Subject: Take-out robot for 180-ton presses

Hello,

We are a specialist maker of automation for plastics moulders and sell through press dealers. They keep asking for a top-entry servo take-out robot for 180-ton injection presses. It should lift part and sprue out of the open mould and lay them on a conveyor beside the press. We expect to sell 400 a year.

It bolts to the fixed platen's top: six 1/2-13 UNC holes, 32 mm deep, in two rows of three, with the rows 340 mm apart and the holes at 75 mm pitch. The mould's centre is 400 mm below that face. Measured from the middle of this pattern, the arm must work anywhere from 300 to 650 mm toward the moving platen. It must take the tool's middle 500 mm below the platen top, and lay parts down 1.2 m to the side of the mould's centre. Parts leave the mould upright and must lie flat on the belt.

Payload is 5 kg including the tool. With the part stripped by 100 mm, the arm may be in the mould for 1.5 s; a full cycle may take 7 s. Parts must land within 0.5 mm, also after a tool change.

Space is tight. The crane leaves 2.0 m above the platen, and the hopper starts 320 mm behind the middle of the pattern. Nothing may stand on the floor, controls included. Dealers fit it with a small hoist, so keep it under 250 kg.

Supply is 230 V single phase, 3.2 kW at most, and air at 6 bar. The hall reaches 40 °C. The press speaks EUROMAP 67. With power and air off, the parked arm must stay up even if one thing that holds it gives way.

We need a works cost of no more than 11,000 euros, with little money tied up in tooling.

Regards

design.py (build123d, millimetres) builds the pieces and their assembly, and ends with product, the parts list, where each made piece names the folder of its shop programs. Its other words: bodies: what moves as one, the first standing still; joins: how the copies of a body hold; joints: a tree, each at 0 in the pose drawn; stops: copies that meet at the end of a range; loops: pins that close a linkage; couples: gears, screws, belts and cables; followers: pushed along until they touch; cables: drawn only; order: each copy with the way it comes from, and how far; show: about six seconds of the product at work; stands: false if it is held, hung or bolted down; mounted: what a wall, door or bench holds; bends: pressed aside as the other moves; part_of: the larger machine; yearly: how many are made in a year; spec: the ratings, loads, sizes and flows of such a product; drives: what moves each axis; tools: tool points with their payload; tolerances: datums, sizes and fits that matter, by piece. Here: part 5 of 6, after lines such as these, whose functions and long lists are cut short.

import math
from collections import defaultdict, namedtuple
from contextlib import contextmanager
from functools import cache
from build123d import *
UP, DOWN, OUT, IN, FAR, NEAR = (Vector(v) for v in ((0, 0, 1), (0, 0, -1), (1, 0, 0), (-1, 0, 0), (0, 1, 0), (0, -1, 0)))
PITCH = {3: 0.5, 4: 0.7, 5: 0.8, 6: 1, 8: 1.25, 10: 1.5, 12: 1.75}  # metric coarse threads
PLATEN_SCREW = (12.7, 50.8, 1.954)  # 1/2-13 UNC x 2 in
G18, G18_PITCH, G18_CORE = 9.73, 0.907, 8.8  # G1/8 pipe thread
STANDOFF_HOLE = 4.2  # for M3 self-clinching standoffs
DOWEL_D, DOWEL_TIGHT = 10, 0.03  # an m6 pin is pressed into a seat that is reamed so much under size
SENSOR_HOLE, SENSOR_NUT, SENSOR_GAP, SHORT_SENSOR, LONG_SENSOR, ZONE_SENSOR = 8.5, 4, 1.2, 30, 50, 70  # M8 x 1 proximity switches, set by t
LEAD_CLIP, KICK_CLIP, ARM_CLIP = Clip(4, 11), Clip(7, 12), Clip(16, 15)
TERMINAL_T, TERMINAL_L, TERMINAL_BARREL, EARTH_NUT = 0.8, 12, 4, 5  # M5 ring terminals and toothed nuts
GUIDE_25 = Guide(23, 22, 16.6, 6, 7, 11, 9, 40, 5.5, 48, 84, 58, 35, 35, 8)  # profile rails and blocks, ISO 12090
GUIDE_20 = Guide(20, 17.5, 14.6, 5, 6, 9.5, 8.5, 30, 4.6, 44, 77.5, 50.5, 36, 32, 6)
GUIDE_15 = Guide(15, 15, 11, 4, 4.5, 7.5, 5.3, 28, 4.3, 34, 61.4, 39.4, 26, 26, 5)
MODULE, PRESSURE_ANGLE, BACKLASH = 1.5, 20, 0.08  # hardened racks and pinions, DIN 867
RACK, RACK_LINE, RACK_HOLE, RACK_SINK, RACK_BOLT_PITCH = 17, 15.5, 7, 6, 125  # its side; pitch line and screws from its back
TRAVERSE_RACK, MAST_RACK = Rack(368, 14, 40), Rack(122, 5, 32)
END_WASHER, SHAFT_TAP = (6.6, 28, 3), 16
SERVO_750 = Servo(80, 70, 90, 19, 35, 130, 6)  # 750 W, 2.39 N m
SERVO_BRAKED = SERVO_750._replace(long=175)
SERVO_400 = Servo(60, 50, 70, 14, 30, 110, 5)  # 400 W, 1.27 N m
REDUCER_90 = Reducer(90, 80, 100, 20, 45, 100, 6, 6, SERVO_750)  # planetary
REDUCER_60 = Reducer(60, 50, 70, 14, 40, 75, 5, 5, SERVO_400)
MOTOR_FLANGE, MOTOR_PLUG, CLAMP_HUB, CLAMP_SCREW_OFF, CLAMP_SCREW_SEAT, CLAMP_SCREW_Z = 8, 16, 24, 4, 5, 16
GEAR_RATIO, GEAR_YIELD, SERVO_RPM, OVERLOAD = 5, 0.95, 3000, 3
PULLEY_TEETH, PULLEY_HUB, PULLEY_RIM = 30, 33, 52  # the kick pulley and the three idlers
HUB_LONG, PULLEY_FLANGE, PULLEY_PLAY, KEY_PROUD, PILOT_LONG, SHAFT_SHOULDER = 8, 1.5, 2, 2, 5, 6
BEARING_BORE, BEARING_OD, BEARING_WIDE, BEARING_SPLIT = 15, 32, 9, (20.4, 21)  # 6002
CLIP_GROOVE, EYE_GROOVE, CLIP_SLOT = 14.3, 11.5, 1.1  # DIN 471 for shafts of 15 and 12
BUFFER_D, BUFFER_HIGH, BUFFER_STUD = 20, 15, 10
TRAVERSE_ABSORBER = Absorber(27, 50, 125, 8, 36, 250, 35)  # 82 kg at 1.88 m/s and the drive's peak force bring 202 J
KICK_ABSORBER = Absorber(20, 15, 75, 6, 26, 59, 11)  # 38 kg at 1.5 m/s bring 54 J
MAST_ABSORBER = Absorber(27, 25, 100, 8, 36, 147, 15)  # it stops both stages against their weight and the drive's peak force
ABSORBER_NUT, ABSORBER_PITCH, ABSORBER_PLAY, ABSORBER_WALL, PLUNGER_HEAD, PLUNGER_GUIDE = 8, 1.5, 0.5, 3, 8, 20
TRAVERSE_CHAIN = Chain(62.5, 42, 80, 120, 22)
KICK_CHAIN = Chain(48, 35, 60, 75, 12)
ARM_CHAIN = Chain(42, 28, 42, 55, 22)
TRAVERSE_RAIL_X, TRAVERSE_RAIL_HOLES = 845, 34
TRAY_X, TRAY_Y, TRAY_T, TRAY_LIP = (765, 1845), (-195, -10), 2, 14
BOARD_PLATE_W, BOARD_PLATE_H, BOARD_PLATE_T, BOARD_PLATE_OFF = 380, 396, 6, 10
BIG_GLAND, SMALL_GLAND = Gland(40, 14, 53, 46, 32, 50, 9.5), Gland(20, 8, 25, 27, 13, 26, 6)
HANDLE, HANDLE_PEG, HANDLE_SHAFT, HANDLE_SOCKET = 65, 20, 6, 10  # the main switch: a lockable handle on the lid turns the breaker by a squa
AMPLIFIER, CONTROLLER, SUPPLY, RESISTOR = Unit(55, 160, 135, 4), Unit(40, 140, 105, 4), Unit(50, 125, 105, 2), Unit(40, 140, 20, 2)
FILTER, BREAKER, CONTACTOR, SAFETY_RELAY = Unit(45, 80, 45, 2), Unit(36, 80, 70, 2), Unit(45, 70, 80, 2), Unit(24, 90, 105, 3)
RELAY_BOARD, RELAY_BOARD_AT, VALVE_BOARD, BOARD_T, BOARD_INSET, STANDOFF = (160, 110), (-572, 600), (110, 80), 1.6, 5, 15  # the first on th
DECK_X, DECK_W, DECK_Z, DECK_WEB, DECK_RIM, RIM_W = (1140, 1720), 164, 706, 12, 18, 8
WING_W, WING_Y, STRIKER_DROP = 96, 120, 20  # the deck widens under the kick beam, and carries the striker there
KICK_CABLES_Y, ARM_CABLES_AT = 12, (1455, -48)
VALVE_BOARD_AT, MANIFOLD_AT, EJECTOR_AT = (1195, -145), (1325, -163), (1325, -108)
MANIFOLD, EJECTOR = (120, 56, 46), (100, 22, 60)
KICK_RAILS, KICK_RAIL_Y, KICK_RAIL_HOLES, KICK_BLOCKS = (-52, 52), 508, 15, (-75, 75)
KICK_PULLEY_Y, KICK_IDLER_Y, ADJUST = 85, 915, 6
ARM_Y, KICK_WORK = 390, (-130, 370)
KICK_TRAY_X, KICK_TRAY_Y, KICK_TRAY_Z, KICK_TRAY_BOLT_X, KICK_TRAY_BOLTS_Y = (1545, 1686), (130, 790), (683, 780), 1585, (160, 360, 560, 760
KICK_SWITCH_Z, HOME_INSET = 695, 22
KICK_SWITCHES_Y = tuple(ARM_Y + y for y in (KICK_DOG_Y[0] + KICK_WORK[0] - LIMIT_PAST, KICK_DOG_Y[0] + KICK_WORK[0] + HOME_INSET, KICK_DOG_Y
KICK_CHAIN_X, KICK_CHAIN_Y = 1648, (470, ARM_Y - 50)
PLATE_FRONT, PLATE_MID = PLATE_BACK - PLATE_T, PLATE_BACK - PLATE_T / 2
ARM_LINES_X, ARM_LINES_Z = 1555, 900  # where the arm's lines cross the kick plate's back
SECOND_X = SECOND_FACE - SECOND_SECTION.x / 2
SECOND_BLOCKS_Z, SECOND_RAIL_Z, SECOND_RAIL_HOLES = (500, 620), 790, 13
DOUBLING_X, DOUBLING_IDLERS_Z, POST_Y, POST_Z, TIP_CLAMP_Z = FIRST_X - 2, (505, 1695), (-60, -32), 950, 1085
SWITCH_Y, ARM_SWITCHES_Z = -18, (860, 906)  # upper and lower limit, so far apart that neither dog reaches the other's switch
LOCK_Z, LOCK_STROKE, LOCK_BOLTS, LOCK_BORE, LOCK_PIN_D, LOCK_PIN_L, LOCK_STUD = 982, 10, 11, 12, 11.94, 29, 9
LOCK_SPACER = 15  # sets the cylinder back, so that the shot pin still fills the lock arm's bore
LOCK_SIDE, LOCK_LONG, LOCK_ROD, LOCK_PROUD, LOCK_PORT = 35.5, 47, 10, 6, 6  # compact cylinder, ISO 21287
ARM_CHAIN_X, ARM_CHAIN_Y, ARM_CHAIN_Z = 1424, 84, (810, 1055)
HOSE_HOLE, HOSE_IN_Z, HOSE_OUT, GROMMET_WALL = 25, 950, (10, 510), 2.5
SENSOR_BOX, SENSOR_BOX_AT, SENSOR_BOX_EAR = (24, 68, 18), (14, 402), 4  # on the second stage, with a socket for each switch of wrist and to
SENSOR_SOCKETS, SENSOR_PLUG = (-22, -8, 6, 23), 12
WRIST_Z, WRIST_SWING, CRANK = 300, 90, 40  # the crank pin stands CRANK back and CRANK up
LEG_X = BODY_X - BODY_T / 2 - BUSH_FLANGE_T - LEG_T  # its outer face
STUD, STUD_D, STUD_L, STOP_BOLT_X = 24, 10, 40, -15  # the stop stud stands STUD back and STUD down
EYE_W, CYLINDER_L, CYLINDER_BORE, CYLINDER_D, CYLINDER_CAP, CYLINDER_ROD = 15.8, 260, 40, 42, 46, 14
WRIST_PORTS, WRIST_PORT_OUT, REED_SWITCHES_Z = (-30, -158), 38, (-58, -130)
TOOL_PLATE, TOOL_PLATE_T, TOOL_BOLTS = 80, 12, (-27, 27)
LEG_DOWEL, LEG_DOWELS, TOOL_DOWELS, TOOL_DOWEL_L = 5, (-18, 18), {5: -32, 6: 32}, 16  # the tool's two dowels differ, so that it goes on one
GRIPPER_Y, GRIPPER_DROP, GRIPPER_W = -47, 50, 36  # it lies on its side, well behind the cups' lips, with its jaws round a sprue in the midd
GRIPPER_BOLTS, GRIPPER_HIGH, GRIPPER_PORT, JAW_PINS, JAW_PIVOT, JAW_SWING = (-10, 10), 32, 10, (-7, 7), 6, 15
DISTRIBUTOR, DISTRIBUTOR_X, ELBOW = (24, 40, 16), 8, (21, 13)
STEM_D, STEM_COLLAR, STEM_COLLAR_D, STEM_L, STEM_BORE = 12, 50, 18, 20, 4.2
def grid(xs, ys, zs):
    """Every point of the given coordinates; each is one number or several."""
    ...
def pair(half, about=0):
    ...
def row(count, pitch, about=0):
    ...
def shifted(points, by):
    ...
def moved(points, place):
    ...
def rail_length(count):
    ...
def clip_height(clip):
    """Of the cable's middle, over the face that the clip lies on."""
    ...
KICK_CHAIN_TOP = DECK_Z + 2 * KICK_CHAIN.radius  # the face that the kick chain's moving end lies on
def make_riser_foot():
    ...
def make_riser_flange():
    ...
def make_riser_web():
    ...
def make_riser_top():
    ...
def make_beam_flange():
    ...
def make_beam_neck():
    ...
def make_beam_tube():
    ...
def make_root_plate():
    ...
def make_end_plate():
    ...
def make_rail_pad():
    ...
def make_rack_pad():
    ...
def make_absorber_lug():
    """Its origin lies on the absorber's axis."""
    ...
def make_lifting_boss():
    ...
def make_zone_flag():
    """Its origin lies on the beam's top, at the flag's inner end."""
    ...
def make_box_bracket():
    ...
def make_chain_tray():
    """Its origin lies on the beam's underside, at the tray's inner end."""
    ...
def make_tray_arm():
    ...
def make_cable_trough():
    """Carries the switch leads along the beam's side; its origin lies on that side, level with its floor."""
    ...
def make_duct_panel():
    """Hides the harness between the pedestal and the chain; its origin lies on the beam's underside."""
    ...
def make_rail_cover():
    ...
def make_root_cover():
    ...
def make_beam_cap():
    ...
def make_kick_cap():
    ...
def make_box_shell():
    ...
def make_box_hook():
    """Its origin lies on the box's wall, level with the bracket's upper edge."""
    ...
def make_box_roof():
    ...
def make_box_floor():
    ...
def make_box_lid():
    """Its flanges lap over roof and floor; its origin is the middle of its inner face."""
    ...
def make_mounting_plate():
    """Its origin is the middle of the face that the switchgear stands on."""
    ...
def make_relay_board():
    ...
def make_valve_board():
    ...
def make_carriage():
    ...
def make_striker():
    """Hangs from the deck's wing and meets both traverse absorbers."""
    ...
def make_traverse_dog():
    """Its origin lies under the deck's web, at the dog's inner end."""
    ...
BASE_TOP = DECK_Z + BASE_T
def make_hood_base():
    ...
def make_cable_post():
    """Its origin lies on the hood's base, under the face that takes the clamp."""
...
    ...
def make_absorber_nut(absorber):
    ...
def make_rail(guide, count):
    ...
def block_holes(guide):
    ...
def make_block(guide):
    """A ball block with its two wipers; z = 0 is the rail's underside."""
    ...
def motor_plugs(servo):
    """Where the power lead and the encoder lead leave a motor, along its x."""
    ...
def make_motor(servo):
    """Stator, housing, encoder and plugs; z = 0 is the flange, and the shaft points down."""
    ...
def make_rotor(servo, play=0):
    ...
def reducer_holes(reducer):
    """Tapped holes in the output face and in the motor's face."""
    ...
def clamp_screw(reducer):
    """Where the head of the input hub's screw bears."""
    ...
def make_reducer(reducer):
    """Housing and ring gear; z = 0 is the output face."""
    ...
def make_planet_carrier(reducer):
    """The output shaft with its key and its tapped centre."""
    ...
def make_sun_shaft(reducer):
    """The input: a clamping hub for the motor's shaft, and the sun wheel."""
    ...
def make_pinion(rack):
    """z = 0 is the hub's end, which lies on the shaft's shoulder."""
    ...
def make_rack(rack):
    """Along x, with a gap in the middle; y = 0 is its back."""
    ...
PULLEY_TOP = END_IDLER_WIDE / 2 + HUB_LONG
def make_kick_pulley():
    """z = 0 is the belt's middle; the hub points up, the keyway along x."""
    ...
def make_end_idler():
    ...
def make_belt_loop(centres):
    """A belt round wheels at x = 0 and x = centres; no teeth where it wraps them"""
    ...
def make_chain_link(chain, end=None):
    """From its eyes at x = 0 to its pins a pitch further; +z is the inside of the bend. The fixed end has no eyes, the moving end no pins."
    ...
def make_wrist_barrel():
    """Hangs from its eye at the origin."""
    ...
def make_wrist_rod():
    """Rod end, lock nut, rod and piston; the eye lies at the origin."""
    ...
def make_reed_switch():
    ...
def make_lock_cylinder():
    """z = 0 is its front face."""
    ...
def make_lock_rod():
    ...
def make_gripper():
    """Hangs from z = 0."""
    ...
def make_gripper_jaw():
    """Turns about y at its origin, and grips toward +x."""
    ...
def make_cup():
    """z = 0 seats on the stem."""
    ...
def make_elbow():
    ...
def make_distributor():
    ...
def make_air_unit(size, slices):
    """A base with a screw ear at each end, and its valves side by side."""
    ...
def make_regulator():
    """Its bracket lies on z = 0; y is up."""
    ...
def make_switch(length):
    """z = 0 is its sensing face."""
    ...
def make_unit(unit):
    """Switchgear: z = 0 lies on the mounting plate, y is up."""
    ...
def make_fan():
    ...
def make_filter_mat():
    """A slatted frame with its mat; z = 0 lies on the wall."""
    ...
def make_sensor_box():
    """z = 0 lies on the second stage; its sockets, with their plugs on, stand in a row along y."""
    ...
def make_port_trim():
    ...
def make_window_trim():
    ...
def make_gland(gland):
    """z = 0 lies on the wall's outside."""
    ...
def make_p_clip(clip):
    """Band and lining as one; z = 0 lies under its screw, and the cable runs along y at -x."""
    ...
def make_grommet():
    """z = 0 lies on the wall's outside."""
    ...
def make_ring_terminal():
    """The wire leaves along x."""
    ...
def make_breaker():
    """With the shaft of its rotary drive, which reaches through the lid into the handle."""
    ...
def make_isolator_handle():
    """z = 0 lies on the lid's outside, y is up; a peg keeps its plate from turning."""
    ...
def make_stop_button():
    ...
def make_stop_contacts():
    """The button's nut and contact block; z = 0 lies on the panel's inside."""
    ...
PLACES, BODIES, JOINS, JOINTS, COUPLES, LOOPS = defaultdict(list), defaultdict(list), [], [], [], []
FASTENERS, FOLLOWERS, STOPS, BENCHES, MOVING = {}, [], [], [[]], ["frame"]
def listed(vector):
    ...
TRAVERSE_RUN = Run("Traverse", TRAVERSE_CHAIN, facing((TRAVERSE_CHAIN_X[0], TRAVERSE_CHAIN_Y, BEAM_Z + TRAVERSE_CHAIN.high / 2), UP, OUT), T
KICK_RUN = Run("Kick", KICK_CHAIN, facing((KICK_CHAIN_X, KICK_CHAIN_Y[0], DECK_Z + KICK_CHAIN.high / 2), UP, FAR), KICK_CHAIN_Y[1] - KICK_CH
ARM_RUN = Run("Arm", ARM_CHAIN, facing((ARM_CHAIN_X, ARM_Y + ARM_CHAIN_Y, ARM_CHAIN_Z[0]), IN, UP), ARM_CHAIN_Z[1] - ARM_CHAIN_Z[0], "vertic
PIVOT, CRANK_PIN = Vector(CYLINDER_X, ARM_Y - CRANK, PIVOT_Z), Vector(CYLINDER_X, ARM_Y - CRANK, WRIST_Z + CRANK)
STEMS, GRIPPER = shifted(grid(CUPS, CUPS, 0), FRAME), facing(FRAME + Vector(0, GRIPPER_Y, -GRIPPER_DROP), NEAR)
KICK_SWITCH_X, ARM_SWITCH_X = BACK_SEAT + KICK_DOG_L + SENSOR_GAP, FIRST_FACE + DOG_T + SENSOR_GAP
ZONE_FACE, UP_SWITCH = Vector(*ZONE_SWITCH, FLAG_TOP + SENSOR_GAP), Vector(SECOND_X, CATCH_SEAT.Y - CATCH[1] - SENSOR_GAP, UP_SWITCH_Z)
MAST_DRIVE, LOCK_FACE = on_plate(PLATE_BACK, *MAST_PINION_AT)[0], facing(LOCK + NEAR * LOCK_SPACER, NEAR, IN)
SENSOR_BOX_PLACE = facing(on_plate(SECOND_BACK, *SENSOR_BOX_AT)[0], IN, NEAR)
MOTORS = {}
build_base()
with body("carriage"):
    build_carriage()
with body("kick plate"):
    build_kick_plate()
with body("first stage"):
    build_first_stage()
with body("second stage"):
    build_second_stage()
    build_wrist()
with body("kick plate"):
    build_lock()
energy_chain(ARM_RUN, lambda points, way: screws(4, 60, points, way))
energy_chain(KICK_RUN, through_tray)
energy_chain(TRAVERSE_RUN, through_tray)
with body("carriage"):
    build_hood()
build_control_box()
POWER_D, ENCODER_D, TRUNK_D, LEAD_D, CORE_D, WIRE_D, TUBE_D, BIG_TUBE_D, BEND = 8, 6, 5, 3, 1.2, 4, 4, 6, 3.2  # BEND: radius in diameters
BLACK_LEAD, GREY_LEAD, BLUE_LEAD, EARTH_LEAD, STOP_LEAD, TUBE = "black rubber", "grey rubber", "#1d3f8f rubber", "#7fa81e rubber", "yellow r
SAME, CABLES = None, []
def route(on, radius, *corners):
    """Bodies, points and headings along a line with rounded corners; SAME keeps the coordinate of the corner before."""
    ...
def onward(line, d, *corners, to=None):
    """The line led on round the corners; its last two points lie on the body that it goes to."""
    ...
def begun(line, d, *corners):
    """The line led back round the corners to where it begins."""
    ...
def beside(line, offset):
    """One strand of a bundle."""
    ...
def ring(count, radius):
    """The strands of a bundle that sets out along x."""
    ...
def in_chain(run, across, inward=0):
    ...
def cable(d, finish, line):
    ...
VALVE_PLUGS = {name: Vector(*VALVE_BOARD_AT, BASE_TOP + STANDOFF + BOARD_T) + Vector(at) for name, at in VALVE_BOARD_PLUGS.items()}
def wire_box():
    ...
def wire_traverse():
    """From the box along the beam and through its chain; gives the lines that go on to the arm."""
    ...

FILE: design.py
def wire_kick(lines):
    """Out of the hood's window and through the kick chain, to what rides on the kick plate."""
    chain_z, turn = DECK_Z + KICK_CHAIN.high / 2, ARM_Y - 130

    def trunk(y, across):
        way = route("carriage", 26, (1410, y, 800), (1470, SAME, SAME), (SAME, SAME, 870), (KICK_CHAIN_X - across, SAME, SAME), (SAME, SAME, chain_z), (SAME, 200, SAME))
        return way + in_chain(KICK_RUN, across)

    def from_hood(line, d, port):
        return begun(line, d, (1384, SAME, SAME), (port.X, port.Y, SAME), port)

    for name, plug, across in zip(("power", "encoder"), moved(motor_plugs(SERVO_BRAKED), MOTORS["vertical"]), (-20, -11.5)):
        line, d, up = lines[f"vertical {name}"]
        line = onward(line, d, *up, (SAME, ARM_CABLES_AT[1], SAME), (KICK_CHAIN_X - across, SAME, SAME), (SAME, SAME, chain_z), (SAME, 200, SAME)) + in_chain(KICK_RUN, across)
        cable(d, BLACK_LEAD, onward(line, d, (SAME, turn, SAME), (plug.X, SAME, plug.Z), plug))

    valves = grid(row(6, MANIFOLD[0] / 6, MANIFOLD_AT[0])[::-1], pair(10, MANIFOLD_AT[1]), BASE_TOP + MANIFOLD[2])
    inputs = [VALVE_PLUGS[f"switch {k + 1}"] for k in range(8)]
    lock, *strands = [beside(trunk(-70, -0.5), offset) for offset in ring(5, 3)]
    port, piston = moved(grid(-LOCK_SIDE / 2 - 12, 0, LOCK_PORT) + grid(-LOCK_SIDE / 2 - 3, 0, LOCK_LONG - 8), LOCK_FACE)
    tail = (SAME, turn + 8, SAME), (ARM_LINES_X, SAME, LOCK_Z), (port.X + 50, SAME, SAME), (port.X + 20, port.Y, SAME), port
    cable(TUBE_D, TUBE, onward(from_hood(lock, TUBE_D, valves[4]), TUBE_D, *tail))
    rear, up_switch = ARM_SWITCH_X + LONG_SENSOR, UP_SWITCH + NEAR * SHORT_SENSOR
    low, high = ARM_SWITCHES_Z  # the lower switch's lead passes over the chain carrier
    tails = [((SAME, turn - 20, SAME), (rear + 12, SAME, z), (SAME, ARM_Y + SWITCH_Y, SAME), *drop, (rear, SAME, SAME)) for z, drop in ((low + 24, [(SAME, SAME, low)]), (high, []))]
    tails.append(((SAME, turn, SAME), (ARM_LINES_X, SAME, up_switch.Z), (up_switch.X, SAME, SAME), up_switch))
    tails.append(((SAME, piston.Y, SAME), (ARM_LINES_X, SAME, LOCK_Z), piston))
    for strand, plug, tail in zip(strands, inputs[3:7], tails):
        cable(LEAD_D, GREY_LEAD, onward(from_hood(strand, LEAD_D, plug), LEAD_D, *tail))
    cable(LEAD_D, GREY_LEAD, route("carriage", BEND * LEAD_D, ZONE_FACE + UP * ZONE_SENSOR, (SAME, SAME, 770), (inputs[7].X, inputs[7].Y, SAME), inputs[7]))

    under = route("carriage", 14, (1400, -100, 780), (1495, SAME, SAME), (SAME, -25, SAME), (SAME, SAME, 855), (1684, SAME, SAME), (SAME, WING_Y + 5, SAME),
                  (SAME, SAME, DECK_Z - TRAY_T - clip_height(KICK_CLIP)), (KICK_TRAY_BOLT_X + KICK_CLIP.reach, SAME, SAME), (SAME, 175, SAME))
    for offset, plug, y in zip(ring(3, 2), inputs, KICK_SWITCHES_Y):
        tail = (SAME, y, SAME), (KICK_SWITCH_X + SHORT_SENSOR + 15, SAME, KICK_SWITCH_Z), (KICK_SWITCH_X + SHORT_SENSOR, SAME, SAME)
        cable(LEAD_D, GREY_LEAD, onward(from_hood(beside(under, offset), LEAD_D, plug), LEAD_D, *tail))

    ejector = grid(row(3, EJECTOR[0] / 3, EJECTOR_AT[0]), EJECTOR_AT[1], BASE_TOP + EJECTOR[2])
    for d, start, end in ((TRUNK_D, VALVE_PLUGS["valves"], valves[-1]), (WIRE_D, VALVE_PLUGS["ejector"], ejector[0])):
        cable(d, GREY_LEAD, route("carriage", BEND * d, start, (SAME, SAME, ejector[0].Z + 20), (end.X, end.Y, SAME), end))
    supply = Vector(MANIFOLD_AT[0] + MANIFOLD[0] / 2, MANIFOLD_AT[1] + 15, BASE_TOP + 15)  # the ejector takes its air from the manifold's second supply port
    cable(BIG_TUBE_D, TUBE, route("carriage", BEND * BIG_TUBE_D, supply, (supply.X + 22, SAME, SAME), (SAME, EJECTOR_AT[1], SAME), (EJECTOR_AT[0] + EJECTOR[0] / 2, SAME, SAME)))

    arm, edge, foot = trunk(-88, 14), PLATE_CLIP_HOLE.Y + clip_height(ARM_CLIP), ARM_CHAIN_Z[0] - ARM_CHAIN.pitch - 5
    arm += route("kick plate", 26, arm[-1][1], (SAME, turn, SAME), (ARM_LINES_X, SAME, KICK_CHAIN_TOP + clip_height(ARM_CLIP)), (SAME, ARM_Y - 45, SAME), (SAME, ARM_Y + 25, ARM_LINES_Z), (SAME, edge, SAME),
                 (PLATE_FRONT - 12, SAME, SAME), (ARM_CHAIN_X, edge + 15, SAME), (SAME, SAME, foot - 30), (SAME, ARM_Y + ARM_CHAIN_Y, SAME), (SAME, SAME, foot))[1:-1]
    arm += in_chain(ARM_RUN, 0)
    arm += route("second stage", 24, arm[-1][1], (SAME, SAME, HOSE_IN_Z + 12), (SECOND_X, ARM_Y + 58, HOSE_IN_Z), (SAME, ARM_Y + 2, SAME), (SECOND_X + 6, ARM_Y + HOSE_OUT[0], HOSE_OUT[1]), (SECOND_BACK - 3, SAME, SAME))[1:]
    sources = [(BIG_TUBE_D, valves[0]), (TUBE_D, valves[2]), (BIG_TUBE_D, valves[1]), (TRUNK_D, VALVE_PLUGS["wrist"]), (BIG_TUBE_D, ejector[2])]
    return [from_hood(beside(arm, offset), d, port) for offset, (d, port) in zip(ring(5, 5), sources)]


def wire_wrist(out_tube, gripper_tube, back_tube, trunk, vacuum):
    """What leaves the second stage: to the wrist cylinder and the sensor box, and in a loop past the wrist pin to the tool."""
    def to_tool(line, d, lane, y, *corners):
        line = onward(line, d, (lane, SAME, SAME), (SAME, SAME, line[-1][1].Z - 30))
        return onward(line + [("wrist", Vector(lane, ARM_Y + y, WRIST_Z - 20), DOWN)], d, *corners)

    for tube, z in zip((out_tube, back_tube), WRIST_PORTS):
        port = PIVOT + Vector(0, WRIST_PORT_OUT, z)
        cable(BIG_TUBE_D, TUBE, onward(tube, BIG_TUBE_D, (port.X, SAME, SAME), (SAME, port.Y + 58, SAME), (SAME, SAME, port.Z), port, to="wrist barrel"))
    part_socket, *reed_sockets, trunk_socket = moved(grid(0, SENSOR_SOCKETS, SENSOR_BOX[2] + SENSOR_PLUG), SENSOR_BOX_PLACE)
    cable(TRUNK_D, GREY_LEAD, onward(trunk, TRUNK_D, (trunk_socket.X - 20, SAME, SAME), (SAME, trunk_socket.Y, trunk_socket.Z), trunk_socket))
    for socket, z in zip(reed_sockets[::-1], REED_SWITCHES_Z):
        switch = PIVOT + Vector(-CYLINDER_D / 2 - 9, 0, z)
        for side in (1, -1):  # two cores
            tail = (switch.X - 12, SAME, SAME), (SAME, switch.Y, switch.Z + 8 * side), (switch.X, SAME, SAME)
            cable(CORE_D, GREY_LEAD, onward([("second stage", socket + FAR * side, IN)], LEAD_D, *tail, to="wrist barrel"))
    port, switch = moved(grid(-GRIPPER_W / 2 - 10, 0, -GRIPPER_PORT) + grid(-GRIPPER_W / 2, 7, -GRIPPER_HIGH + 2 * JAW_PIVOT), GRIPPER)
    for line, d, finish, lane, end in ((gripper_tube, TUBE_D, TUBE, LEG_X - 66, port), ([("second stage", part_socket, IN)], LEAD_D, GREY_LEAD, LEG_X - 46, switch)):
        cable(d, finish, to_tool(line, d, lane, 0, (SAME, SAME, 235), (SAME, end.Y, 180), (SAME, SAME, end.Z), end))
    inlet = TOOL + Vector(DISTRIBUTOR_X, 0, TOOL_PLATE_T + DISTRIBUTOR[2] + 6)
    cable(BIG_TUBE_D, TUBE, to_tool(vacuum, BIG_TUBE_D, LEG_X - 58, 40, (SAME, SAME, 238), (inlet.X, SAME, SAME), (SAME, inlet.Y, SAME), inlet))
    for stem, outlet in zip(STEMS, shifted(grid(pair(6), pair(6), 0), inlet)):
        mouth = stem + Vector(math.copysign(ELBOW[0], TOOL.X - stem.X), 0, STEM_L + ELBOW[1])
        cable(TUBE_D, TUBE, route("wrist", BEND * TUBE_D, outlet, (SAME, SAME, outlet.Z + 24), (SAME, mouth.Y, SAME), (SAME, SAME, mouth.Z), mouth))


wire_box()
wire_wrist(*wire_kick(wire_traverse()))


if __name__ == "__main__":
    assembly = Compound(children=[
        *[at * make_riser_foot() for at in PLACES["Riser foot"]],  # Riser foot
        *[at * make_riser_web() for at in PLACES["Riser web"]],  # Riser web
        *[at * make_riser_flange() for at in PLACES["Riser flange"]],  # Riser flange
        *[at * make_riser_top() for at in PLACES["Riser top"]],  # Riser top
        *[at * make_platen_screw() for at in PLACES["Platen screw"]],  # Platen screw
        *[at * make_dowel(DOWEL_D, 35) for at in PLACES["Joint dowel"]],  # Joint dowel
        *[at * make_beam_tube() for at in PLACES["Beam tube"]],  # Beam tube
        *[at * make_root_plate() for at in PLACES["Root plate"]],  # Root plate
        *[at * make_end_plate() for at in PLACES["End plate"]],  # End plate
        *[at * make_rail_pad() for at in PLACES["Rail pad"]],  # Rail pad
        *[at * make_rack_pad() for at in PLACES["Rack pad"]],  # Rack pad
        *[at * make_absorber_lug() for at in PLACES["Absorber lug"]],  # Absorber lug
        *[at * make_lifting_boss() for at in PLACES["Lifting boss"]],  # Lifting boss
        *[at * make_box_bracket() for at in PLACES["Box bracket"]],  # Box bracket
        *[at * make_beam_neck() for at in PLACES["Beam neck"]],  # Beam neck
        *[at * make_beam_flange() for at in PLACES["Beam flange"]],  # Beam flange
        *[at * make_rail(GUIDE_25, TRAVERSE_RAIL_HOLES) for at in PLACES["Traverse rail"]],  # Traverse rail
        *[at * make_zone_flag() for at in PLACES["Zone flag"]],  # Zone flag
        *[at * make_rack(TRAVERSE_RACK) for at in PLACES["Traverse rack"]],  # Traverse rack
        *[at * make_block(GUIDE_25) for at in PLACES["Block 25"]],  # Block 25
        *[at * make_absorber(TRAVERSE_ABSORBER) for at in PLACES["Traverse absorber"]],  # Traverse absorber
        *[at * make_plunger(TRAVERSE_ABSORBER) for at in PLACES["Traverse plunger"]],  # Traverse plunger
        *[at * make_absorber_nut(TRAVERSE_ABSORBER) for at in PLACES["Traverse absorber nut"]],  # Traverse absorber nut
        *[at * make_root_cover() for at in PLACES["Root cover"]],  # Root cover
        *[at * make_switch(SHORT_SENSOR) for at in PLACES["Short switch"]],  # Short switch
        *[at * make_nut(8, 13, SENSOR_NUT) for at in PLACES["Switch nut"]],  # Switch nut
        *[at * make_rail_cover() for at in PLACES["Rail cover"]],  # Rail cover
        *[at * make_p_clip(LEAD_CLIP) for at in PLACES["P-clip 4"]],  # P-clip 4
        *[at * make_cable_trough() for at in PLACES["Cable trough"]],  # Cable trough
        *[at * make_duct_panel() for at in PLACES["Duct panel"]],  # Duct panel
        *[at * make_chain_tray() for at in PLACES["Chain tray"]],  # Chain tray
        *[at * make_tray_arm() for at in PLACES["Tray arm"]],  # Tray arm
        *[at * make_beam_cap() for at in PLACES["Beam cap"]],  # Beam cap
        *[at * make_carriage() for at in PLACES["Carriage"]],  # Carriage
        *[at * make_dowel(DOWEL_D, 2 * DOWEL_D) for at in PLACES["Short dowel"]],  # Short dowel
        *[at * make_striker() for at in PLACES["Striker"]],  # Striker
        *[at * make_traverse_dog() for at in PLACES["Traverse dog"]],  # Traverse dog
        *[at * make_switch(ZONE_SENSOR) for at in PLACES["Zone switch"]],  # Zone switch
        *[at * make_kick_beam() for at in PLACES["Kick beam"]],  # Kick beam
        *[at * make_rail(GUIDE_20, KICK_RAIL_HOLES) for at in PLACES["Rail 20"]],  # Rail 20
        *[at * make_block(GUIDE_20) for at in PLACES["Block 20"]],  # Block 20
        *[at * make_tension_block() for at in PLACES["Tension block"]],  # Tension block
        *[at * make_end_idler() for at in PLACES["End idler"]],  # End idler
        *[at * make_ring(BEARING_BORE, BEARING_SPLIT[0], BEARING_WIDE) for at in PLACES["Bearing inner ring"]],  # Bearing inner ring
        *[at * make_ring(BEARING_SPLIT[1], BEARING_OD, BEARING_WIDE) for at in PLACES["Bearing outer ring"]],  # Bearing outer ring
        *[at * make_short_axle() for at in PLACES["Short axle"]],  # Short axle
        *[at * make_circlip(CLIP_GROOVE) for at in PLACES["Circlip"]],  # Circlip
        *[at * make_kick_plug() for at in PLACES["Kick plug"]],  # Kick plug
        *[at * make_kick_tray() for at in PLACES["Kick tray"]],  # Kick tray
        *[at * make_p_clip(KICK_CLIP) for at in PLACES["P-clip 7"]],  # P-clip 7
        *[at * make_reducer(REDUCER_90) for at in PLACES["Reducer 90"]],  # Reducer 90
        *[at * make_planet_carrier(REDUCER_90) for at in PLACES["Planet carrier 90"]],  # Planet carrier 90
        *[at * make_sun_shaft(REDUCER_90) for at in PLACES["Sun shaft 90"]],  # Sun shaft 90
        *[at * make_rotor(SERVO_750) for at in PLACES["Motor 750 W rotor"]],  # Motor 750 W rotor
        *[at * make_motor(SERVO_750) for at in PLACES["Motor 750 W"]],  # Motor 750 W
        *[at * make_pinion(TRAVERSE_RACK) for at in PLACES["Traverse pinion"]],  # Traverse pinion
        *[at * make_ring(*END_WASHER) for at in PLACES["End washer"]],  # End washer
        *[at * make_reducer(REDUCER_60) for at in PLACES["Reducer 60"]],  # Reducer 60
        *[at * make_planet_carrier(REDUCER_60) for at in PLACES["Planet carrier 60"]],  # Planet carrier 60
        *[at * make_sun_shaft(REDUCER_60) for at in PLACES["Sun shaft 60"]],  # Sun shaft 60
        *[at * make_rotor(SERVO_400) for at in PLACES["Motor 400 W rotor"]],  # Motor 400 W rotor
        *[at * make_motor(SERVO_400) for at in PLACES["Motor 400 W"]],  # Motor 400 W
        *[at * make_kick_bridge() for at in PLACES["Kick bridge"]],  # Kick bridge
        *[at * make_kick_pulley() for at in PLACES["Kick pulley"]],  # Kick pulley
        *[at * make_set_screw() for at in PLACES["Set screw"]],  # Set screw
        *[at * make_belt_loop(KICK_IDLER_Y - KICK_PULLEY_Y) for at in PLACES["Kick belt"]],  # Kick belt
        *[at * make_kick_cap() for at in PLACES["Kick cap"]],  # Kick cap
        *[at * make_kick_stop() for at in PLACES["Kick stop"]],  # Kick stop
        *[at * make_absorber(KICK_ABSORBER) for at in PLACES["Kick absorber"]],  # Kick absorber
        *[at * make_plunger(KICK_ABSORBER) for at in PLACES["Kick plunger"]],  # Kick plunger
        *[at * make_absorber_nut(KICK_ABSORBER) for at in PLACES["Kick absorber nut"]],  # Kick absorber nut
        *[at * make_hood_base() for at in PLACES["Hood base"]],  # Hood base
        *[at * make_air_unit(MANIFOLD, 6) for at in PLACES["Valve manifold"]],  # Valve manifold
        *[at * make_air_unit(EJECTOR, 3) for at in PLACES["Ejector"]],  # Ejector
        *[at * make_standoff(3, 5.5, STANDOFF) for at in PLACES["Standoff"]],  # Standoff
        *[at * make_valve_board() for at in PLACES["Valve board"]],  # Valve board
        *[at * make_ring_terminal() for at in PLACES["Ring terminal"]],  # Ring terminal
        *[at * make_cable_post() for at in PLACES["Cable post"]],  # Cable post
        *[at * make_p_clip(ARM_CLIP) for at in PLACES["P-clip 16"]],  # P-clip 16

        *[at * make_kick_plate() for at in PLACES["Kick plate"]],  # Kick plate
        *[at * make_kick_belt_carrier() for at in PLACES["Kick belt carrier"]],  # Kick belt carrier
        *[at * make_belt_jaw() for at in PLACES["Belt jaw"]],  # Belt jaw
        *[at * make_switch_dog() for at in PLACES["Switch dog"]],  # Switch dog
        *[at * make_switch(LONG_SENSOR) for at in PLACES["Long switch"]],  # Long switch
        *[at * make_rotor(SERVO_BRAKED) for at in PLACES["Brake motor rotor"]],  # Brake motor rotor
        *[at * make_motor(SERVO_BRAKED) for at in PLACES["Brake motor"]],  # Brake motor
        *[at * make_kick_chain_carrier() for at in PLACES["Kick chain carrier"]],  # Kick chain carrier
        *[at * make_first_stage() for at in PLACES["First stage"]],  # First stage
        *[at * make_rack(MAST_RACK) for at in PLACES["Vertical rack"]],  # Vertical rack
        *[at * make_block(GUIDE_15) for at in PLACES["Block 15"]],  # Block 15
        *[at * make_stop_block() for at in PLACES["Stop block"]],  # Stop block
        *[at * make_buffer() for at in PLACES["Buffer"]],  # Buffer
        *[at * make_pinion(MAST_RACK) for at in PLACES["Vertical pinion"]],  # Vertical pinion
        *[at * make_first_stage_plug() for at in PLACES["First stage plug"]],  # First stage plug
        *[at * make_limit_dog() for at in PLACES["Limit dog"]],  # Limit dog
        *[at * make_mast_stop() for at in PLACES["Mast stop"]],  # Mast stop
        *[at * make_absorber(MAST_ABSORBER) for at in PLACES["Vertical absorber"]],  # Vertical absorber
        *[at * make_plunger(MAST_ABSORBER) for at in PLACES["Vertical plunger"]],  # Vertical plunger
        *[at * make_absorber_nut(MAST_ABSORBER) for at in PLACES["Vertical absorber nut"]],  # Vertical absorber nut
        *[at * make_belt_post() for at in PLACES["Belt post"]],  # Belt post
        *[at * make_second_stage() for at in PLACES["Second stage"]],  # Second stage
        *[at * make_rail(GUIDE_15, SECOND_RAIL_HOLES) for at in PLACES["Rail 15"]],  # Rail 15
        *[at * make_grommet() for at in PLACES["Grommet"]],  # Grommet
        *[at * make_second_stage_plug() for at in PLACES["Second stage plug"]],  # Second stage plug
        *[at * make_catch() for at in PLACES["Catch"]],  # Catch
        *[at * make_sensor_box() for at in PLACES["Sensor box"]],  # Sensor box
        *[at * make_tip_belt_carrier() for at in PLACES["Tip belt carrier"]],  # Tip belt carrier
        *[at * make_belt_loop(DOUBLING_IDLERS_Z[1] - DOUBLING_IDLERS_Z[0]) for at in PLACES["Doubling belt"]],  # Doubling belt
        *[at * make_idler_guard() for at in PLACES["Lower guard"]],  # Lower guard
        *[at * make_idler_guard() for at in PLACES["Upper guard"]],  # Upper guard
        *[at * make_arm_chain_carrier() for at in PLACES["Arm chain carrier"]],  # Arm chain carrier
        *[at * make_chain_post() for at in PLACES["Chain post"]],  # Chain post
        *[at * make_wrist_body() for at in PLACES["Wrist body"]],  # Wrist body
        *[at * make_bush() for at in PLACES["Bush"]],  # Bush
        *[at * make_nut(6, 10, 5.2) for at in PLACES["Stop nut"]],  # Stop nut
        *[at * make_stop_bolt() for at in PLACES["Stop bolt"]],  # Stop bolt
        *[at * make_wrist_leg() for at in PLACES["Wrist leg"]],  # Wrist leg
        *[at * make_dowel(STUD_D, STUD_L) for at in PLACES["Stop stud"]],  # Stop stud
        *[at * make_wrist_pin() for at in PLACES["Wrist pin"]],  # Wrist pin
        *[at * make_eye_pin() for at in PLACES["Eye pin"]],  # Eye pin
        *[at * make_pivot_block() for at in PLACES["Pivot block"]],  # Pivot block
        *[at * make_wrist_rod() for at in PLACES["Wrist rod"]],  # Wrist rod
        *[at * make_wrist_barrel() for at in PLACES["Wrist barrel"]],  # Wrist barrel
        *[at * make_reed_switch() for at in PLACES["Reed switch"]],  # Reed switch
        *[at * make_circlip(EYE_GROOVE) for at in PLACES["Eye circlip"]],  # Eye circlip
        *[at * make_tool_plate() for at in PLACES["Tool plate"]],  # Tool plate
        *[at * make_dowel(5, TOOL_DOWEL_L) for at in PLACES["Dowel 5"]],  # Dowel 5
        *[at * make_dowel(6, TOOL_DOWEL_L) for at in PLACES["Dowel 6"]],  # Dowel 6
        *[at * make_distributor() for at in PLACES["Distributor"]],  # Distributor
        *[at * make_tool_frame() for at in PLACES["Tool frame"]],  # Tool frame
        *[at * make_cup_stem() for at in PLACES["Cup stem"]],  # Cup stem
        *[at * make_nut(STEM_D, 18, 6) for at in PLACES["Stem nut"]],  # Stem nut
        *[at * make_cup() for at in PLACES["Cup"]],  # Cup
        *[at * make_elbow() for at in PLACES["Elbow"]],  # Elbow
        *[at * make_gripper_hanger() for at in PLACES["Gripper hanger"]],  # Gripper hanger
        *[at * make_gripper() for at in PLACES["Gripper"]],  # Gripper
        *[at * make_gripper_jaw() for at in PLACES["Gripper jaw"]],  # Gripper jaw
        *[at * make_lock_arm() for at in PLACES["Lock arm"]],  # Lock arm
        *[at * make_ring(4.3, 8, LOCK_SPACER) for at in PLACES["Lock spacer"]],  # Lock spacer
        *[at * make_lock_cylinder() for at in PLACES["Lock cylinder"]],  # Lock cylinder
        *[at * make_lock_rod() for at in PLACES["Lock rod"]],  # Lock rod
        *[at * make_lock_pin() for at in PLACES["Lock pin"]],  # Lock pin
        *[at * make_chain_link(ARM_CHAIN, "fixed") for at in PLACES["Arm chain fixed end"]],  # Arm chain fixed end
        *[at * make_chain_link(ARM_CHAIN, "moving") for at in PLACES["Arm chain moving end"]],  # Arm chain moving end
        *[at * make_chain_link(ARM_CHAIN) for at in PLACES["Arm chain link"]],  # Arm chain link
        *[at * make_chain_link(KICK_CHAIN, "fixed") for at in PLACES["Kick chain fixed end"]],  # Kick chain fixed end
        *[at * make_lock_nut() for at in PLACES["Lock nut"]],  # Lock nut
        *[at * make_chain_link(KICK_CHAIN, "moving") for at in PLACES["Kick chain moving end"]],  # Kick chain moving end
        *[at * make_chain_link(KICK_CHAIN) for at in PLACES["Kick chain link"]],  # Kick chain link
        *[at * make_chain_link(TRAVERSE_CHAIN, "fixed") for at in PLACES["Traverse chain fixed end"]],  # Traverse chain fixed end
        *[at * make_chain_link(TRAVERSE_CHAIN, "moving") for at in PLACES["Traverse chain moving end"]],  # Traverse chain moving end
        *[at * make_chain_link(TRAVERSE_CHAIN) for at in PLACES["Traverse chain link"]],  # Traverse chain link
        *[at * make_hood() for at in PLACES["Hood"]],  # Hood
        *[at * make_hood_inner_end() for at in PLACES["Hood inner end"]],  # Hood inner end
        *[at * make_hood_outer_end() for at in PLACES["Hood outer end"]],  # Hood outer end
        *[at * make_port_trim() for at in PLACES["Port trim"]],  # Port trim
        *[at * make_window_trim() for at in PLACES["Window trim"]],  # Window trim
        *[at * make_earth_nut() for at in PLACES["Earth nut"]],  # Earth nut
        *[at * make_box_shell() for at in PLACES["Box shell"]],  # Box shell
        *[at * make_clinch_nut() for at in PLACES["Clinch nut"]],  # Clinch nut
        *[at * make_ring(3, STANDOFF_HOLE, STANDOFF) for at in PLACES["Clinch standoff"]],  # Clinch standoff
        *[at * make_ring(6.4, 12, BOARD_PLATE_OFF) for at in PLACES["Spacer"]],  # Spacer
        *[at * make_box_hook() for at in PLACES["Box hook"]],  # Box hook
        *[at * make_box_roof() for at in PLACES["Box roof"]],  # Box roof
        *[at * make_box_floor() for at in PLACES["Box floor"]],  # Box floor
        *[at * make_gland(BIG_GLAND) for at in PLACES["Harness gland"]],  # Harness gland
        *[at * make_nut(BIG_GLAND.thread, BIG_GLAND.nut_flats, BIG_GLAND.nut_high) for at in PLACES["Harness gland nut"]],  # Harness gland nut
        *[at * make_gland(SMALL_GLAND) for at in PLACES["Cable gland"]],  # Cable gland
        *[at * make_nut(SMALL_GLAND.thread, SMALL_GLAND.nut_flats, SMALL_GLAND.nut_high) for at in PLACES["Cable gland nut"]],  # Cable gland nut
        *[at * make_regulator() for at in PLACES["Regulator"]],  # Regulator
        *[at * make_mounting_plate() for at in PLACES["Mounting plate"]],  # Mounting plate
        *[at * make_unit(AMPLIFIER) for at in PLACES["Amplifier 750 W"]],  # Amplifier 750 W
        *[at * make_unit(AMPLIFIER) for at in PLACES["Amplifier 400 W"]],  # Amplifier 400 W
        *[at * make_unit(CONTROLLER) for at in PLACES["Motion controller"]],  # Motion controller
        *[at * make_unit(SUPPLY) for at in PLACES["Power supply"]],  # Power supply
        *[at * make_unit(RESISTOR) for at in PLACES["Braking resistor"]],  # Braking resistor
        *[at * make_unit(FILTER) for at in PLACES["Mains filter"]],  # Mains filter
        *[at * make_breaker() for at in PLACES["Breaker"]],  # Breaker
        *[at * make_unit(CONTACTOR) for at in PLACES["Contactor"]],  # Contactor
        *[at * make_unit(SAFETY_RELAY) for at in PLACES["Safety relay"]],  # Safety relay
        *[at * make_unit(SAFETY_RELAY) for at in PLACES["Stop relay"]],  # Stop relay
        *[at * make_fan() for at in PLACES["Fan"]],  # Fan
        *[at * make_filter_mat() for at in PLACES["Filter mat"]],  # Filter mat
        *[at * make_relay_board() for at in PLACES["Relay board"]],  # Relay board
        *[at * make_box_lid() for at in PLACES["Box lid"]],  # Box lid
        *[at * make_stop_button() for at in PLACES["Stop button"]],  # Stop button
        *[at * make_stop_contacts() for at in PLACES["Stop contacts"]],  # Stop contacts
        *[at * make_isolator_handle() for at in PLACES["Isolator handle"]],  # Isolator handle
        *[at * make_nut(22, 27, 6) for at in PLACES["Isolator nut"]],  # Isolator nut
        *[at * make_button_screw(3, 6) for at in PLACES["Button screw M3x6"]],  # Button screw M3x6
        *[at * make_button_screw(4, 6) for at in PLACES["Button screw M4x6"]],  # Button screw M4x6
        *[at * make_button_screw(4, 8) for at in PLACES["Button screw M4x8"]],  # Button screw M4x8
        *[at * make_button_screw(4, 10) for at in PLACES["Button screw M4x10"]],  # Button screw M4x10
        *[at * make_button_screw(4, 12) for at in PLACES["Button screw M4x12"]],  # Button screw M4x12
        *[at * make_button_screw(4, 20) for at in PLACES["Button screw M4x20"]],  # Button screw M4x20
        *[at * make_button_screw(4, 35) for at in PLACES["Button screw M4x35"]],  # Button screw M4x35
        *[at * make_button_screw(5, 8) for at in PLACES["Button screw M5x8"]],  # Button screw M5x8
        *[at * make_button_screw(5, 10) for at in PLACES["Button screw M5x10"]],  # Button screw M5x10
        *[at * make_button_screw(5, 16) for at in PLACES["Button screw M5x16"]],  # Button screw M5x16
        *[at * make_button_screw(6, 16) for at in PLACES["Button screw M6x16"]],  # Button screw M6x16
        *[at * make_button_screw(6, 20) for at in PLACES["Button screw M6x20"]],  # Button screw M6x20
        *[at * make_sunk_screw(3, 8) for at in PLACES["Countersunk screw M3x8"]],  # Countersunk screw M3x8
        *[at * make_cap_screw(4, 8) for at in PLACES["Cap screw M4x8"]],  # Cap screw M4x8
        *[at * make_cap_screw(4, 10) for at in PLACES["Cap screw M4x10"]],  # Cap screw M4x10
        *[at * make_cap_screw(4, 16) for at in PLACES["Cap screw M4x16"]],  # Cap screw M4x16
        *[at * make_cap_screw(4, 20) for at in PLACES["Cap screw M4x20"]],  # Cap screw M4x20
        *[at * make_cap_screw(4, 25) for at in PLACES["Cap screw M4x25"]],  # Cap screw M4x25
        *[at * make_cap_screw(4, 55) for at in PLACES["Cap screw M4x55"]],  # Cap screw M4x55
        *[at * make_cap_screw(4, 60) for at in PLACES["Cap screw M4x60"]],  # Cap screw M4x60
        *[at * make_cap_screw(4, 70) for at in PLACES["Cap screw M4x70"]],  # Cap screw M4x70
        *[at * make_cap_screw(5, 12) for at in PLACES["Cap screw M5x12"]],  # Cap screw M5x12
        *[at * make_cap_screw(5, 16) for at in PLACES["Cap screw M5x16"]],  # Cap screw M5x16
        *[at * make_cap_screw(5, 20) for at in PLACES["Cap screw M5x20"]],  # Cap screw M5x20
        *[at * make_cap_screw(5, 55) for at in PLACES["Cap screw M5x55"]],  # Cap screw M5x55
        *[at * make_cap_screw(6, 16) for at in PLACES["Cap screw M6x16"]],  # Cap screw M6x16
        *[at * make_cap_screw(6, 20) for at in PLACES["Cap screw M6x20"]],  # Cap screw M6x20
        *[at * make_cap_screw(6, 25) for at in PLACES["Cap screw M6x25"]],  # Cap screw M6x25
        *[at * make_cap_screw(6, 30) for at in PLACES["Cap screw M6x30"]],  # Cap screw M6x30
        *[at * make_cap_screw(6, 35) for at in PLACES["Cap screw M6x35"]],  # Cap screw M6x35
        *[at * make_cap_screw(6, 45) for at in PLACES["Cap screw M6x45"]],  # Cap screw M6x45
        *[at * make_cap_screw(6, 60) for at in PLACES["Cap screw M6x60"]],  # Cap screw M6x60
        *[at * make_cap_screw(8, 35) for at in PLACES["Cap screw M8x35"]],  # Cap screw M8x35
        *[at * make_cap_screw(8, 40) for at in PLACES["Cap screw M8x40"]],  # Cap screw M8x40
        *[at * make_cap_screw(8, 45) for at in PLACES["Cap screw M8x45"]],  # Cap screw M8x45
        *[at * make_cap_screw(8, 70) for at in PLACES["Cap screw M8x70"]],  # Cap screw M8x70
        *[at * make_cap_screw(12, 35) for at in PLACES["Cap screw M12x35"]],  # Cap screw M12x35
    ])


# ================================================================ product

WHITE, BLACK, ANODISED, BLACK_ANODISED = "#dfe1e8 paint", "#17181c paint", "#c4c7cc anodised aluminium", "#17181c anodised aluminium"
S235, DC01, PLATE_ALLOY, SHEET_ALLOY, EXTRUSION = "mild steel S235", "steel DC01", "aluminium 6061-T6", "aluminium 5052-H32", "aluminium 6063-T6"


def made(material, finish, *names):
    return {name: {"folder": name.lower().replace(" ", "_"), "material": material, "finish": finish} for name in names}


def bought(name, material, finish, grams, threads=(), **more):
    return {"bought": name, "material": material, "finish": finish, "grams": grams, **({"threads": list(threads)} if threads else {}), **more}


def thread(d, start, way, length, male=False, pitch=None):
    return {"male": male, "d": d, "pitch": pitch or PITCH[d], "from": listed(start), "to": listed(Vector(start) + way * length)}


def guide_pieces(guide, size, rail, count, per_metre, block_grams):
    name = f"profile rail and carriage {size}, standard, ISO 12090"
    return {rail: bought(name, "bearing steel", "ground steel", round(per_metre * rail_length(count))),
            f"Block {size}": bought(name, "bearing steel", "ground steel", block_grams, [thread(guide.screw, p, DOWN, guide.deep) for p in block_holes(guide)])}


def motor_pieces(piece, name, grams):
    return {piece: bought(name, "aluminium", BLACK, round(0.75 * grams)), f"{piece} rotor": bought(name, "steel", "ground steel", round(0.25 * grams))}


def reducer_pieces(reducer, torque, grams):
    name, (front, back) = f"planetary reducer {reducer.side}, {GEAR_RATIO}:1, {torque} N m", reducer_holes(reducer)
    threads = [thread(reducer.screw, p, UP, 14) for p in front] + [thread(reducer.servo.screw, p, DOWN, 14) for p in back]
    return {f"Reducer {reducer.side}": bought(name, "aluminium", ANODISED, round(0.6 * grams), threads),
            f"Planet carrier {reducer.side}": bought(name, "steel", "ground steel", round(0.31 * grams), [thread(reducer.screw, (0, 0, -reducer.reach), UP, SHAFT_TAP)]),
            f"Sun shaft {reducer.side}": bought(name, "steel", "ground steel", round(0.09 * grams), [thread(5, clamp_screw(reducer) + NEAR * (CLAMP_SCREW_SEAT + 0.75), NEAR, 13)])}


def rack_pieces(title, rack, rack_grams, pinion_grams):
    teeth = f"module {MODULE:g}, teeth induction-hardened and ground"
    return {f"{title} rack": bought(f"gear rack {RACK} x {RACK}, {teeth}, drilled for M5, cut to {rack.teeth} teeth", "steel C45, hardened", "ground steel", rack_grams),
            f"{title} pinion": bought(f"spur pinion, {rack.pinion} teeth, {teeth}, bore {REDUCER_90.shaft} H7 with keyway", "steel C45, hardened", "ground steel", pinion_grams)}


def absorber_pieces(title, absorber, grams):
    size = f"M{absorber.thread} x {ABSORBER_PITCH}"
    name = f"hydraulic safety shock absorber {size}, stroke {absorber.stroke}, {absorber.joules} J, with stop collar and return spring"
    return {f"{title} absorber": bought(name, "steel", "blackened steel", round(0.85 * grams), [thread(absorber.thread, (0, 0, 0), DOWN, absorber.long, True, ABSORBER_PITCH)]),
            f"{title} plunger": bought(name, "steel", "chrome", round(0.15 * grams)),
            f"{title} absorber nut": bought(f"lock nut {size} for a shock absorber", "steel", "blackened steel", round(grams / 11), [thread(absorber.thread, (0, 0, 0), UP, ABSORBER_NUT, False, ABSORBER_PITCH)])}


def belt_piece(name, grams):
    return bought(f"polyurethane timing belt HTD {name}, steel cords", "rubber", "black rubber", grams, flexible=True)


def chain_pieces(run, grams):
    name = f"energy chain {run.chain.high} x {run.chain.wide}, pitch {run.chain.pitch}, bend radius {run.chain.radius}, end links with cable-tie combs"
    return {f"{run.name} chain {part}": bought(name, "PA6-GF30", "#1b1c21 plastic", grams) for part in ("link", "fixed end", "moving end")}


def gland_pieces(piece, size, insert, grams):
    name = f"M{size.thread} x 1.5"
    return {piece: bought(f"cable gland {name}, nylon, {insert}", "PA6", "black plastic", grams, [thread(size.thread, (0, 0, 0), DOWN, size.entry, True, 1.5)]),
            f"{piece} nut": bought(f"lock nut {name}, nylon", "PA6", "black plastic", round(grams / 5), [thread(size.thread, (0, 0, 0), UP, size.nut_high, False, 1.5)])}


def switch_piece(length):
    return bought(f"inductive proximity switch M8 x 1 x {length}, 24 V, PNP, 2.5 mm", "brass", "nickel", length // 2, [thread(8, (0, 0, 0), UP, length, True, 1)])


def standoff_piece(m, high, material, grams):
    return bought(f"hexagon pillar M{m} x {high} with stud, {material}", material, "nickel", grams, [thread(m, (0, 0, 0), DOWN, 6, True), thread(m, (0, 0, high), DOWN, 7)])


WRIST_CYLINDER = f"round air cylinder {CYLINDER_BORE} x {2 * CRANK}, double acting, with end cushions, pilot check and flow valves, bushed eye and rod end"
LOCK_CYLINDER = "lock cylinder 20 x 10, single acting, sprung out, ISO 21287, rod tapped M6, with piston switch"
SPRUE_GRIPPER = "sprue gripper: air cylinder 16, sprung open, with two swinging jaws, and part switch with M8 plug"
PIECES = {
    **made(S235, WHITE, "Riser foot", "Riser web", "Riser flange", "Riser top", "Beam tube", "Beam neck", "Beam flange", "Root plate", "End plate", "Rail pad", "Rack pad", "Absorber lug", "Lifting boss", "Box bracket", "Box hook", "Tray arm"),
    **made(DC01, WHITE, "Chain tray", "Cable trough", "Duct panel", "Rail cover", "Root cover", "Box shell", "Box roof", "Box floor", "Box lid", "Hood", "Hood inner end", "Hood outer end", "Kick tray", "Zone flag"),
    **made(DC01, BLACK, "Traverse dog", "Switch dog"),
    **made(DC01, "blackened steel", "Limit dog"),
    **made(S235, BLACK, "Kick chain carrier", "Arm chain carrier"),
    "Lower guard": {"folder": "idler_guard", "material": DC01, "finish": BLACK},
    "Upper guard": {"folder": "idler_guard", "material": DC01, "finish": WHITE},
    **made(SHEET_ALLOY, BLACK, "Hood base"),
    **made(SHEET_ALLOY, "aluminium", "Mounting plate", "Cable post"),
    **made(SHEET_ALLOY, ANODISED, "Tool frame", "Gripper hanger"),
    **made("ABS", "#e8e6e6 plastic", "Beam cap", "Kick cap"),
    **made("aluminium A356", BLACK, "Carriage"),
    **made(EXTRUSION, ANODISED, "Kick beam", "First stage", "Second stage"),
    **made(PLATE_ALLOY, ANODISED, "Kick bridge", "Kick stop", "Kick plug", "First stage plug", "Second stage plug", "Tension block", "Belt jaw", "Kick belt carrier", "Belt post", "Chain post", "Tip belt carrier", "Mast stop", "Stop block", "Lock arm", "Cup stem"),
    "Wrist body": {"folder": "wrist_body", "material": PLATE_ALLOY, "finish": ANODISED, "threads": [thread(6, p, UP, 16) for p in grid(STOP_BOLT_X, pair(STUD), 0)]},
    **made(PLATE_ALLOY, BLACK_ANODISED, "Kick plate", "Wrist leg", "Tool plate", "Pivot block"),
    **made("steel C45", "blackened steel", "Short axle", "Lock pin", "Striker", "Catch"),
    **made("alloy steel 42CrMo4", "ground steel", "Wrist pin", "Eye pin"),
    **made("FR4", "green", "Relay board", "Valve board"),
    **FASTENERS,  # on all that moves, screws without a lock nut go in with medium thread locker
    "Platen screw": bought("socket cap screw 1/2-13 UNC x 2 in", "alloy steel", "blackened steel", 68, [thread(PLATEN_SCREW[0], (0, 0, 0), DOWN, PLATEN_SCREW[1], True, PLATEN_SCREW[2])], hosted=True),
    "Joint dowel": {"bought": "ISO2338 10x35"}, "Short dowel": {"bought": "ISO2338 10x20"}, "Stop stud": {"bought": "ISO2338 10x40"}, **{f"Dowel {d}": {"bought": f"ISO2338 {d}x{TOOL_DOWEL_L}"} for d in TOOL_DOWELS},
    "Stop bolt": {"bought": "ISO4017 M6x25"}, "Stop nut": {"bought": "ISO4032 M6"}, "Lock nut": {"bought": "ISO10511 M4"}, "Set screw": {"bought": "ISO4026 M5x6"},
    "Switch nut": {"bought": "ISO4035 M8x1"}, "Stem nut": {"bought": "ISO4035 M12x1.25"}, "Clinch nut": {"bought": "CLINCH M4"}, "Clinch standoff": {"bought": f"STANDOFF M3x{STANDOFF}"},
    "Bearing inner ring": {"bought": "BEARING 6002"}, "Bearing outer ring": {"bought": "BEARING 6002"},
    "Circlip": bought("shaft circlip DIN 471 15 x 1, groove 14.3 x 1.1", "spring steel", "blackened spring steel", 0.72),
    "Eye circlip": bought("shaft circlip DIN 471 12 x 1, groove 11.5 x 1.1", "spring steel", "blackened spring steel", 0.5),
    "End washer": bought("shaft end washer M6, 28 x 3", "zinc steel", "zinc steel", 13.7),
    "Spacer": bought("steel round spacer M6 x 10, plain, outside 12, bare for welding", "mild steel", WHITE, 6.3),
    "Lock spacer": bought("aluminium round spacer M4 x 15, plain, outside 8", "aluminium", "aluminium", 1.5),
    "Standoff": standoff_piece(3, STANDOFF, "brass", 3),
    "Bush": bought("flanged sintered bush 16 x 22 x 16, flange 28 x 3", "sintered bronze SINT-A50, oil-soaked", "bronze, brass-coloured", 24),
    "Buffer": bought("urethane buffer 20 x 15, stud M6 x 10", "rubber", "#c9902c rubber", 12, [thread(6, (0, 0, 0), DOWN, BUFFER_STUD, True)]),
    **guide_pieces(GUIDE_25, 25, "Traverse rail", TRAVERSE_RAIL_HOLES, 3.21, 510),
    **guide_pieces(GUIDE_20, 20, "Rail 20", KICK_RAIL_HOLES, 2.21, 300),
    **guide_pieces(GUIDE_15, 15, "Rail 15", SECOND_RAIL_HOLES, 1.45, 180),
    **motor_pieces("Motor 750 W", "AC servo motor 230 V 750 W, 2.39 N m, 3000 rpm, 17-bit absolute encoder", 2400),
    **motor_pieces("Motor 400 W", "AC servo motor 230 V 400 W, 1.27 N m, 3000 rpm, 17-bit absolute encoder", 1300),
    **motor_pieces("Brake motor", "AC servo motor 230 V 750 W, 2.39 N m, 3000 rpm, 17-bit absolute encoder, spring brake 24 V 5 N m", 3400),
    **reducer_pieces(REDUCER_90, 110, 2900), **reducer_pieces(REDUCER_60, 40, 1100),
    **rack_pieces("Traverse", TRAVERSE_RACK, 3500, 480), **rack_pieces("Vertical", MAST_RACK, 1160, 330),
    **absorber_pieces("Traverse", TRAVERSE_ABSORBER, 480), **absorber_pieces("Kick", KICK_ABSORBER, 150), **absorber_pieces("Vertical", MAST_ABSORBER, 350),
    "Kick pulley": bought(f"timing pulley HTD 5M, {PULLEY_TEETH} teeth, for a belt of 15, bore {REDUCER_60.shaft} with keyway", "steel", "blackened steel", 270,
                          [thread(5, (PULLEY_HUB / 2, 0, PULLEY_TOP - HUB_LONG / 2), IN, (PULLEY_HUB - REDUCER_60.shaft) / 2 - KEY_PROUD)]),
    "End idler": bought(f"toothed idler pulley HTD 5M, {PULLEY_TEETH} teeth, for a belt of 15, flanged, bored for two bearings 6002", "aluminium", ANODISED, 48),
    "Kick belt": belt_piece("5M 15, open, 1810 long", 115),  # its two ends butt in the middle of the jaw, seven teeth each; drawn closed
    "Doubling belt": belt_piece("2530-5M 15, endless", 160),
    **chain_pieces(TRAVERSE_RUN, 70), **chain_pieces(KICK_RUN, 36), **chain_pieces(ARM_RUN, 20),
    "Wrist barrel": bought(WRIST_CYLINDER, "stainless steel", "stainless steel", 520), "Wrist rod": bought(WRIST_CYLINDER, "steel", "chrome", 330),
    "Lock cylinder": bought(LOCK_CYLINDER, "aluminium", ANODISED, 125), "Lock rod": bought(LOCK_CYLINDER, "steel", "chrome", 30, [thread(6, (0, 0, -LOCK_PROUD), UP, 12)]),
    "Gripper": bought(SPRUE_GRIPPER, "aluminium", ANODISED, 55, [thread(4, p, DOWN, 9) for p in grid(GRIPPER_BOLTS, 0, 0)]), "Gripper jaw": bought(SPRUE_GRIPPER, "steel", "blackened steel", 14),
    "Reed switch": bought("reed switch 24 V with M8 plug, and band clip for a 40 cylinder", "PA6", "black plastic", 8),
    "Cup": bought("bellows suction cup 60 mm, 1.5 folds, silicone, G1/8 male, 94 N", "silicone rubber", "translucent white", 30, [thread(G18, (0, 0, 0), UP, 7.5, True, G18_PITCH)]),
    "Elbow": bought("push-in elbow M5, tube 4", "PBT", "black plastic", 4, [thread(5, (0, 0, 0), DOWN, 4, True)]),
    "Distributor": bought("push-in distributor, one tube 6 to four tubes 4", "PBT", "black plastic", 25),
    "Valve manifold": bought("manifold with six 5/2 valves 24 V 1 W, the wrist's with two solenoids, and silencers", "aluminium", "light grey plastic", 640),
    "Ejector": bought("vacuum ejector with two valves 24 V 1 W, filter and vacuum switch", "PBT", "light grey plastic", 180),
    "Regulator": bought("filter regulator G1/4 with gauge, pressure switch and bracket, 10 bar", "aluminium", "light grey paint", 330),
    "Short switch": switch_piece(SHORT_SENSOR), "Long switch": switch_piece(LONG_SENSOR), "Zone switch": switch_piece(ZONE_SENSOR),
    "Sensor box": bought("passive sensor distributor 24 V, three M8 sockets and an M12 trunk plug, IP67", "PBT", "black plastic", 55),
    "Amplifier 750 W": bought("servo amplifier 230 V 750 W, 4.4 A, 13.4 A peak, safe torque off, dynamic brake, DC bus terminals", "aluminium", "dark grey plastic", 1400),
    "Amplifier 400 W": bought("servo amplifier 230 V 400 W, 2.8 A, 8.4 A peak, safe torque off, dynamic brake, DC bus terminals", "aluminium", "dark grey plastic", 1200),
    "Motion controller": bought("motion controller 24 V 12 W, three axes, 32 inputs and outputs", "PC", "dark grey plastic", 520),
    "Power supply": bought("power supply 230 V to 24 V 5 A, enclosed", "aluminium", "aluminium", 600),
    "Braking resistor": bought("braking resistor 40 ohm 100 W, aluminium clad, with thermal switch", "aluminium", "aluminium", 240),
    "Mains filter": bought("mains filter 250 V 20 A", "steel", "zinc steel", 300),
    "Breaker": bought(f"circuit breaker 230 V 16 A, two poles, fit for isolation, with rotary drive and {HANDLE_SHAFT} mm square shaft", "PA6", "light grey plastic", 300),
    "Isolator handle": bought(f"door-coupling rotary handle {HANDLE} x {HANDLE} for a {HANDLE_SHAFT} mm square shaft, 22 mm fixing, padlockable when off", "PA6", "black plastic", 70, [thread(22, (0, 0, -0.5), DOWN, 12.5, True, 1.5)]),
    "Isolator nut": bought("lock nut M22 x 1.5, nylon", "PA6", "black plastic", 2, [thread(22, (0, 0, 0), UP, 6, False, 1.5)]),
    "Contactor": bought("contactor 25 A, coil 24 V, mirror contact", "PA6", "light grey plastic", 420),
    "Safety relay": bought("safety relay 24 V, two channels, two contacts at once and four delayed 0.5 s, 6 A", "PA6", "yellow plastic", 220),
    "Stop relay": bought("safety relay 24 V, two channels, four contacts 6 A", "PA6", "yellow plastic", 190),
    "Filter mat": bought("fan filter 92 x 92 with a washable mat", "ABS", "black plastic", 30),
    "Fan": bought("axial fan 92 x 92 x 25, 24 V 3 W, 80 m3/h", "PBT", "black plastic", 95),
    "Stop button": bought("emergency stop button 22 mm, 40 mm head, twist release", "PA6", "red plastic", 28, [thread(22, (0, 0, -0.5), DOWN, 12.5, True, 1.5)]),
    "Stop contacts": bought("contact block 2 NC 24 V with collar nut M22", "PA6", "grey plastic", 32, [thread(22, (0, 0, 0), UP, 13, False, 1.5)]),
    **gland_pieces("Harness gland", BIG_GLAND, "with a slit insert for fourteen cables", 70), **gland_pieces("Cable gland", SMALL_GLAND, "IP68", 13),
    **{f"P-clip {clip.bore}": bought(f"cushioned cable clamp, bore {clip.bore}, steel band with a bonded rubber lining, hole 5.3", "zinc steel", "black rubber", grams) for clip, grams in ((LEAD_CLIP, 4), (KICK_CLIP, 5), (ARM_CLIP, 8))},
    "Grommet": bought("push-in rubber grommet, bore 20, for a hole of 25 in a wall of 6", "rubber", "black rubber", 3, flexible=True),
    **{name: bought(f"clip-on edge trim for sheet of 1.5, cut to {long}", "rubber", "black rubber", long // 30, flexible=True) for name, long in (("Port trim", 190), ("Window trim", 420))},
    "Ring terminal": bought("crimp ring terminal M5, 1.5-2.5 mm2, bare", "copper", "tin", 1),
    "Earth nut": bought("serrated flange nut M5, class 8, zinc plated, DIN 6923", "zinc steel", "zinc steel", 2.1, [thread(5, (0, 0, 0), UP, EARTH_NUT)]),
}
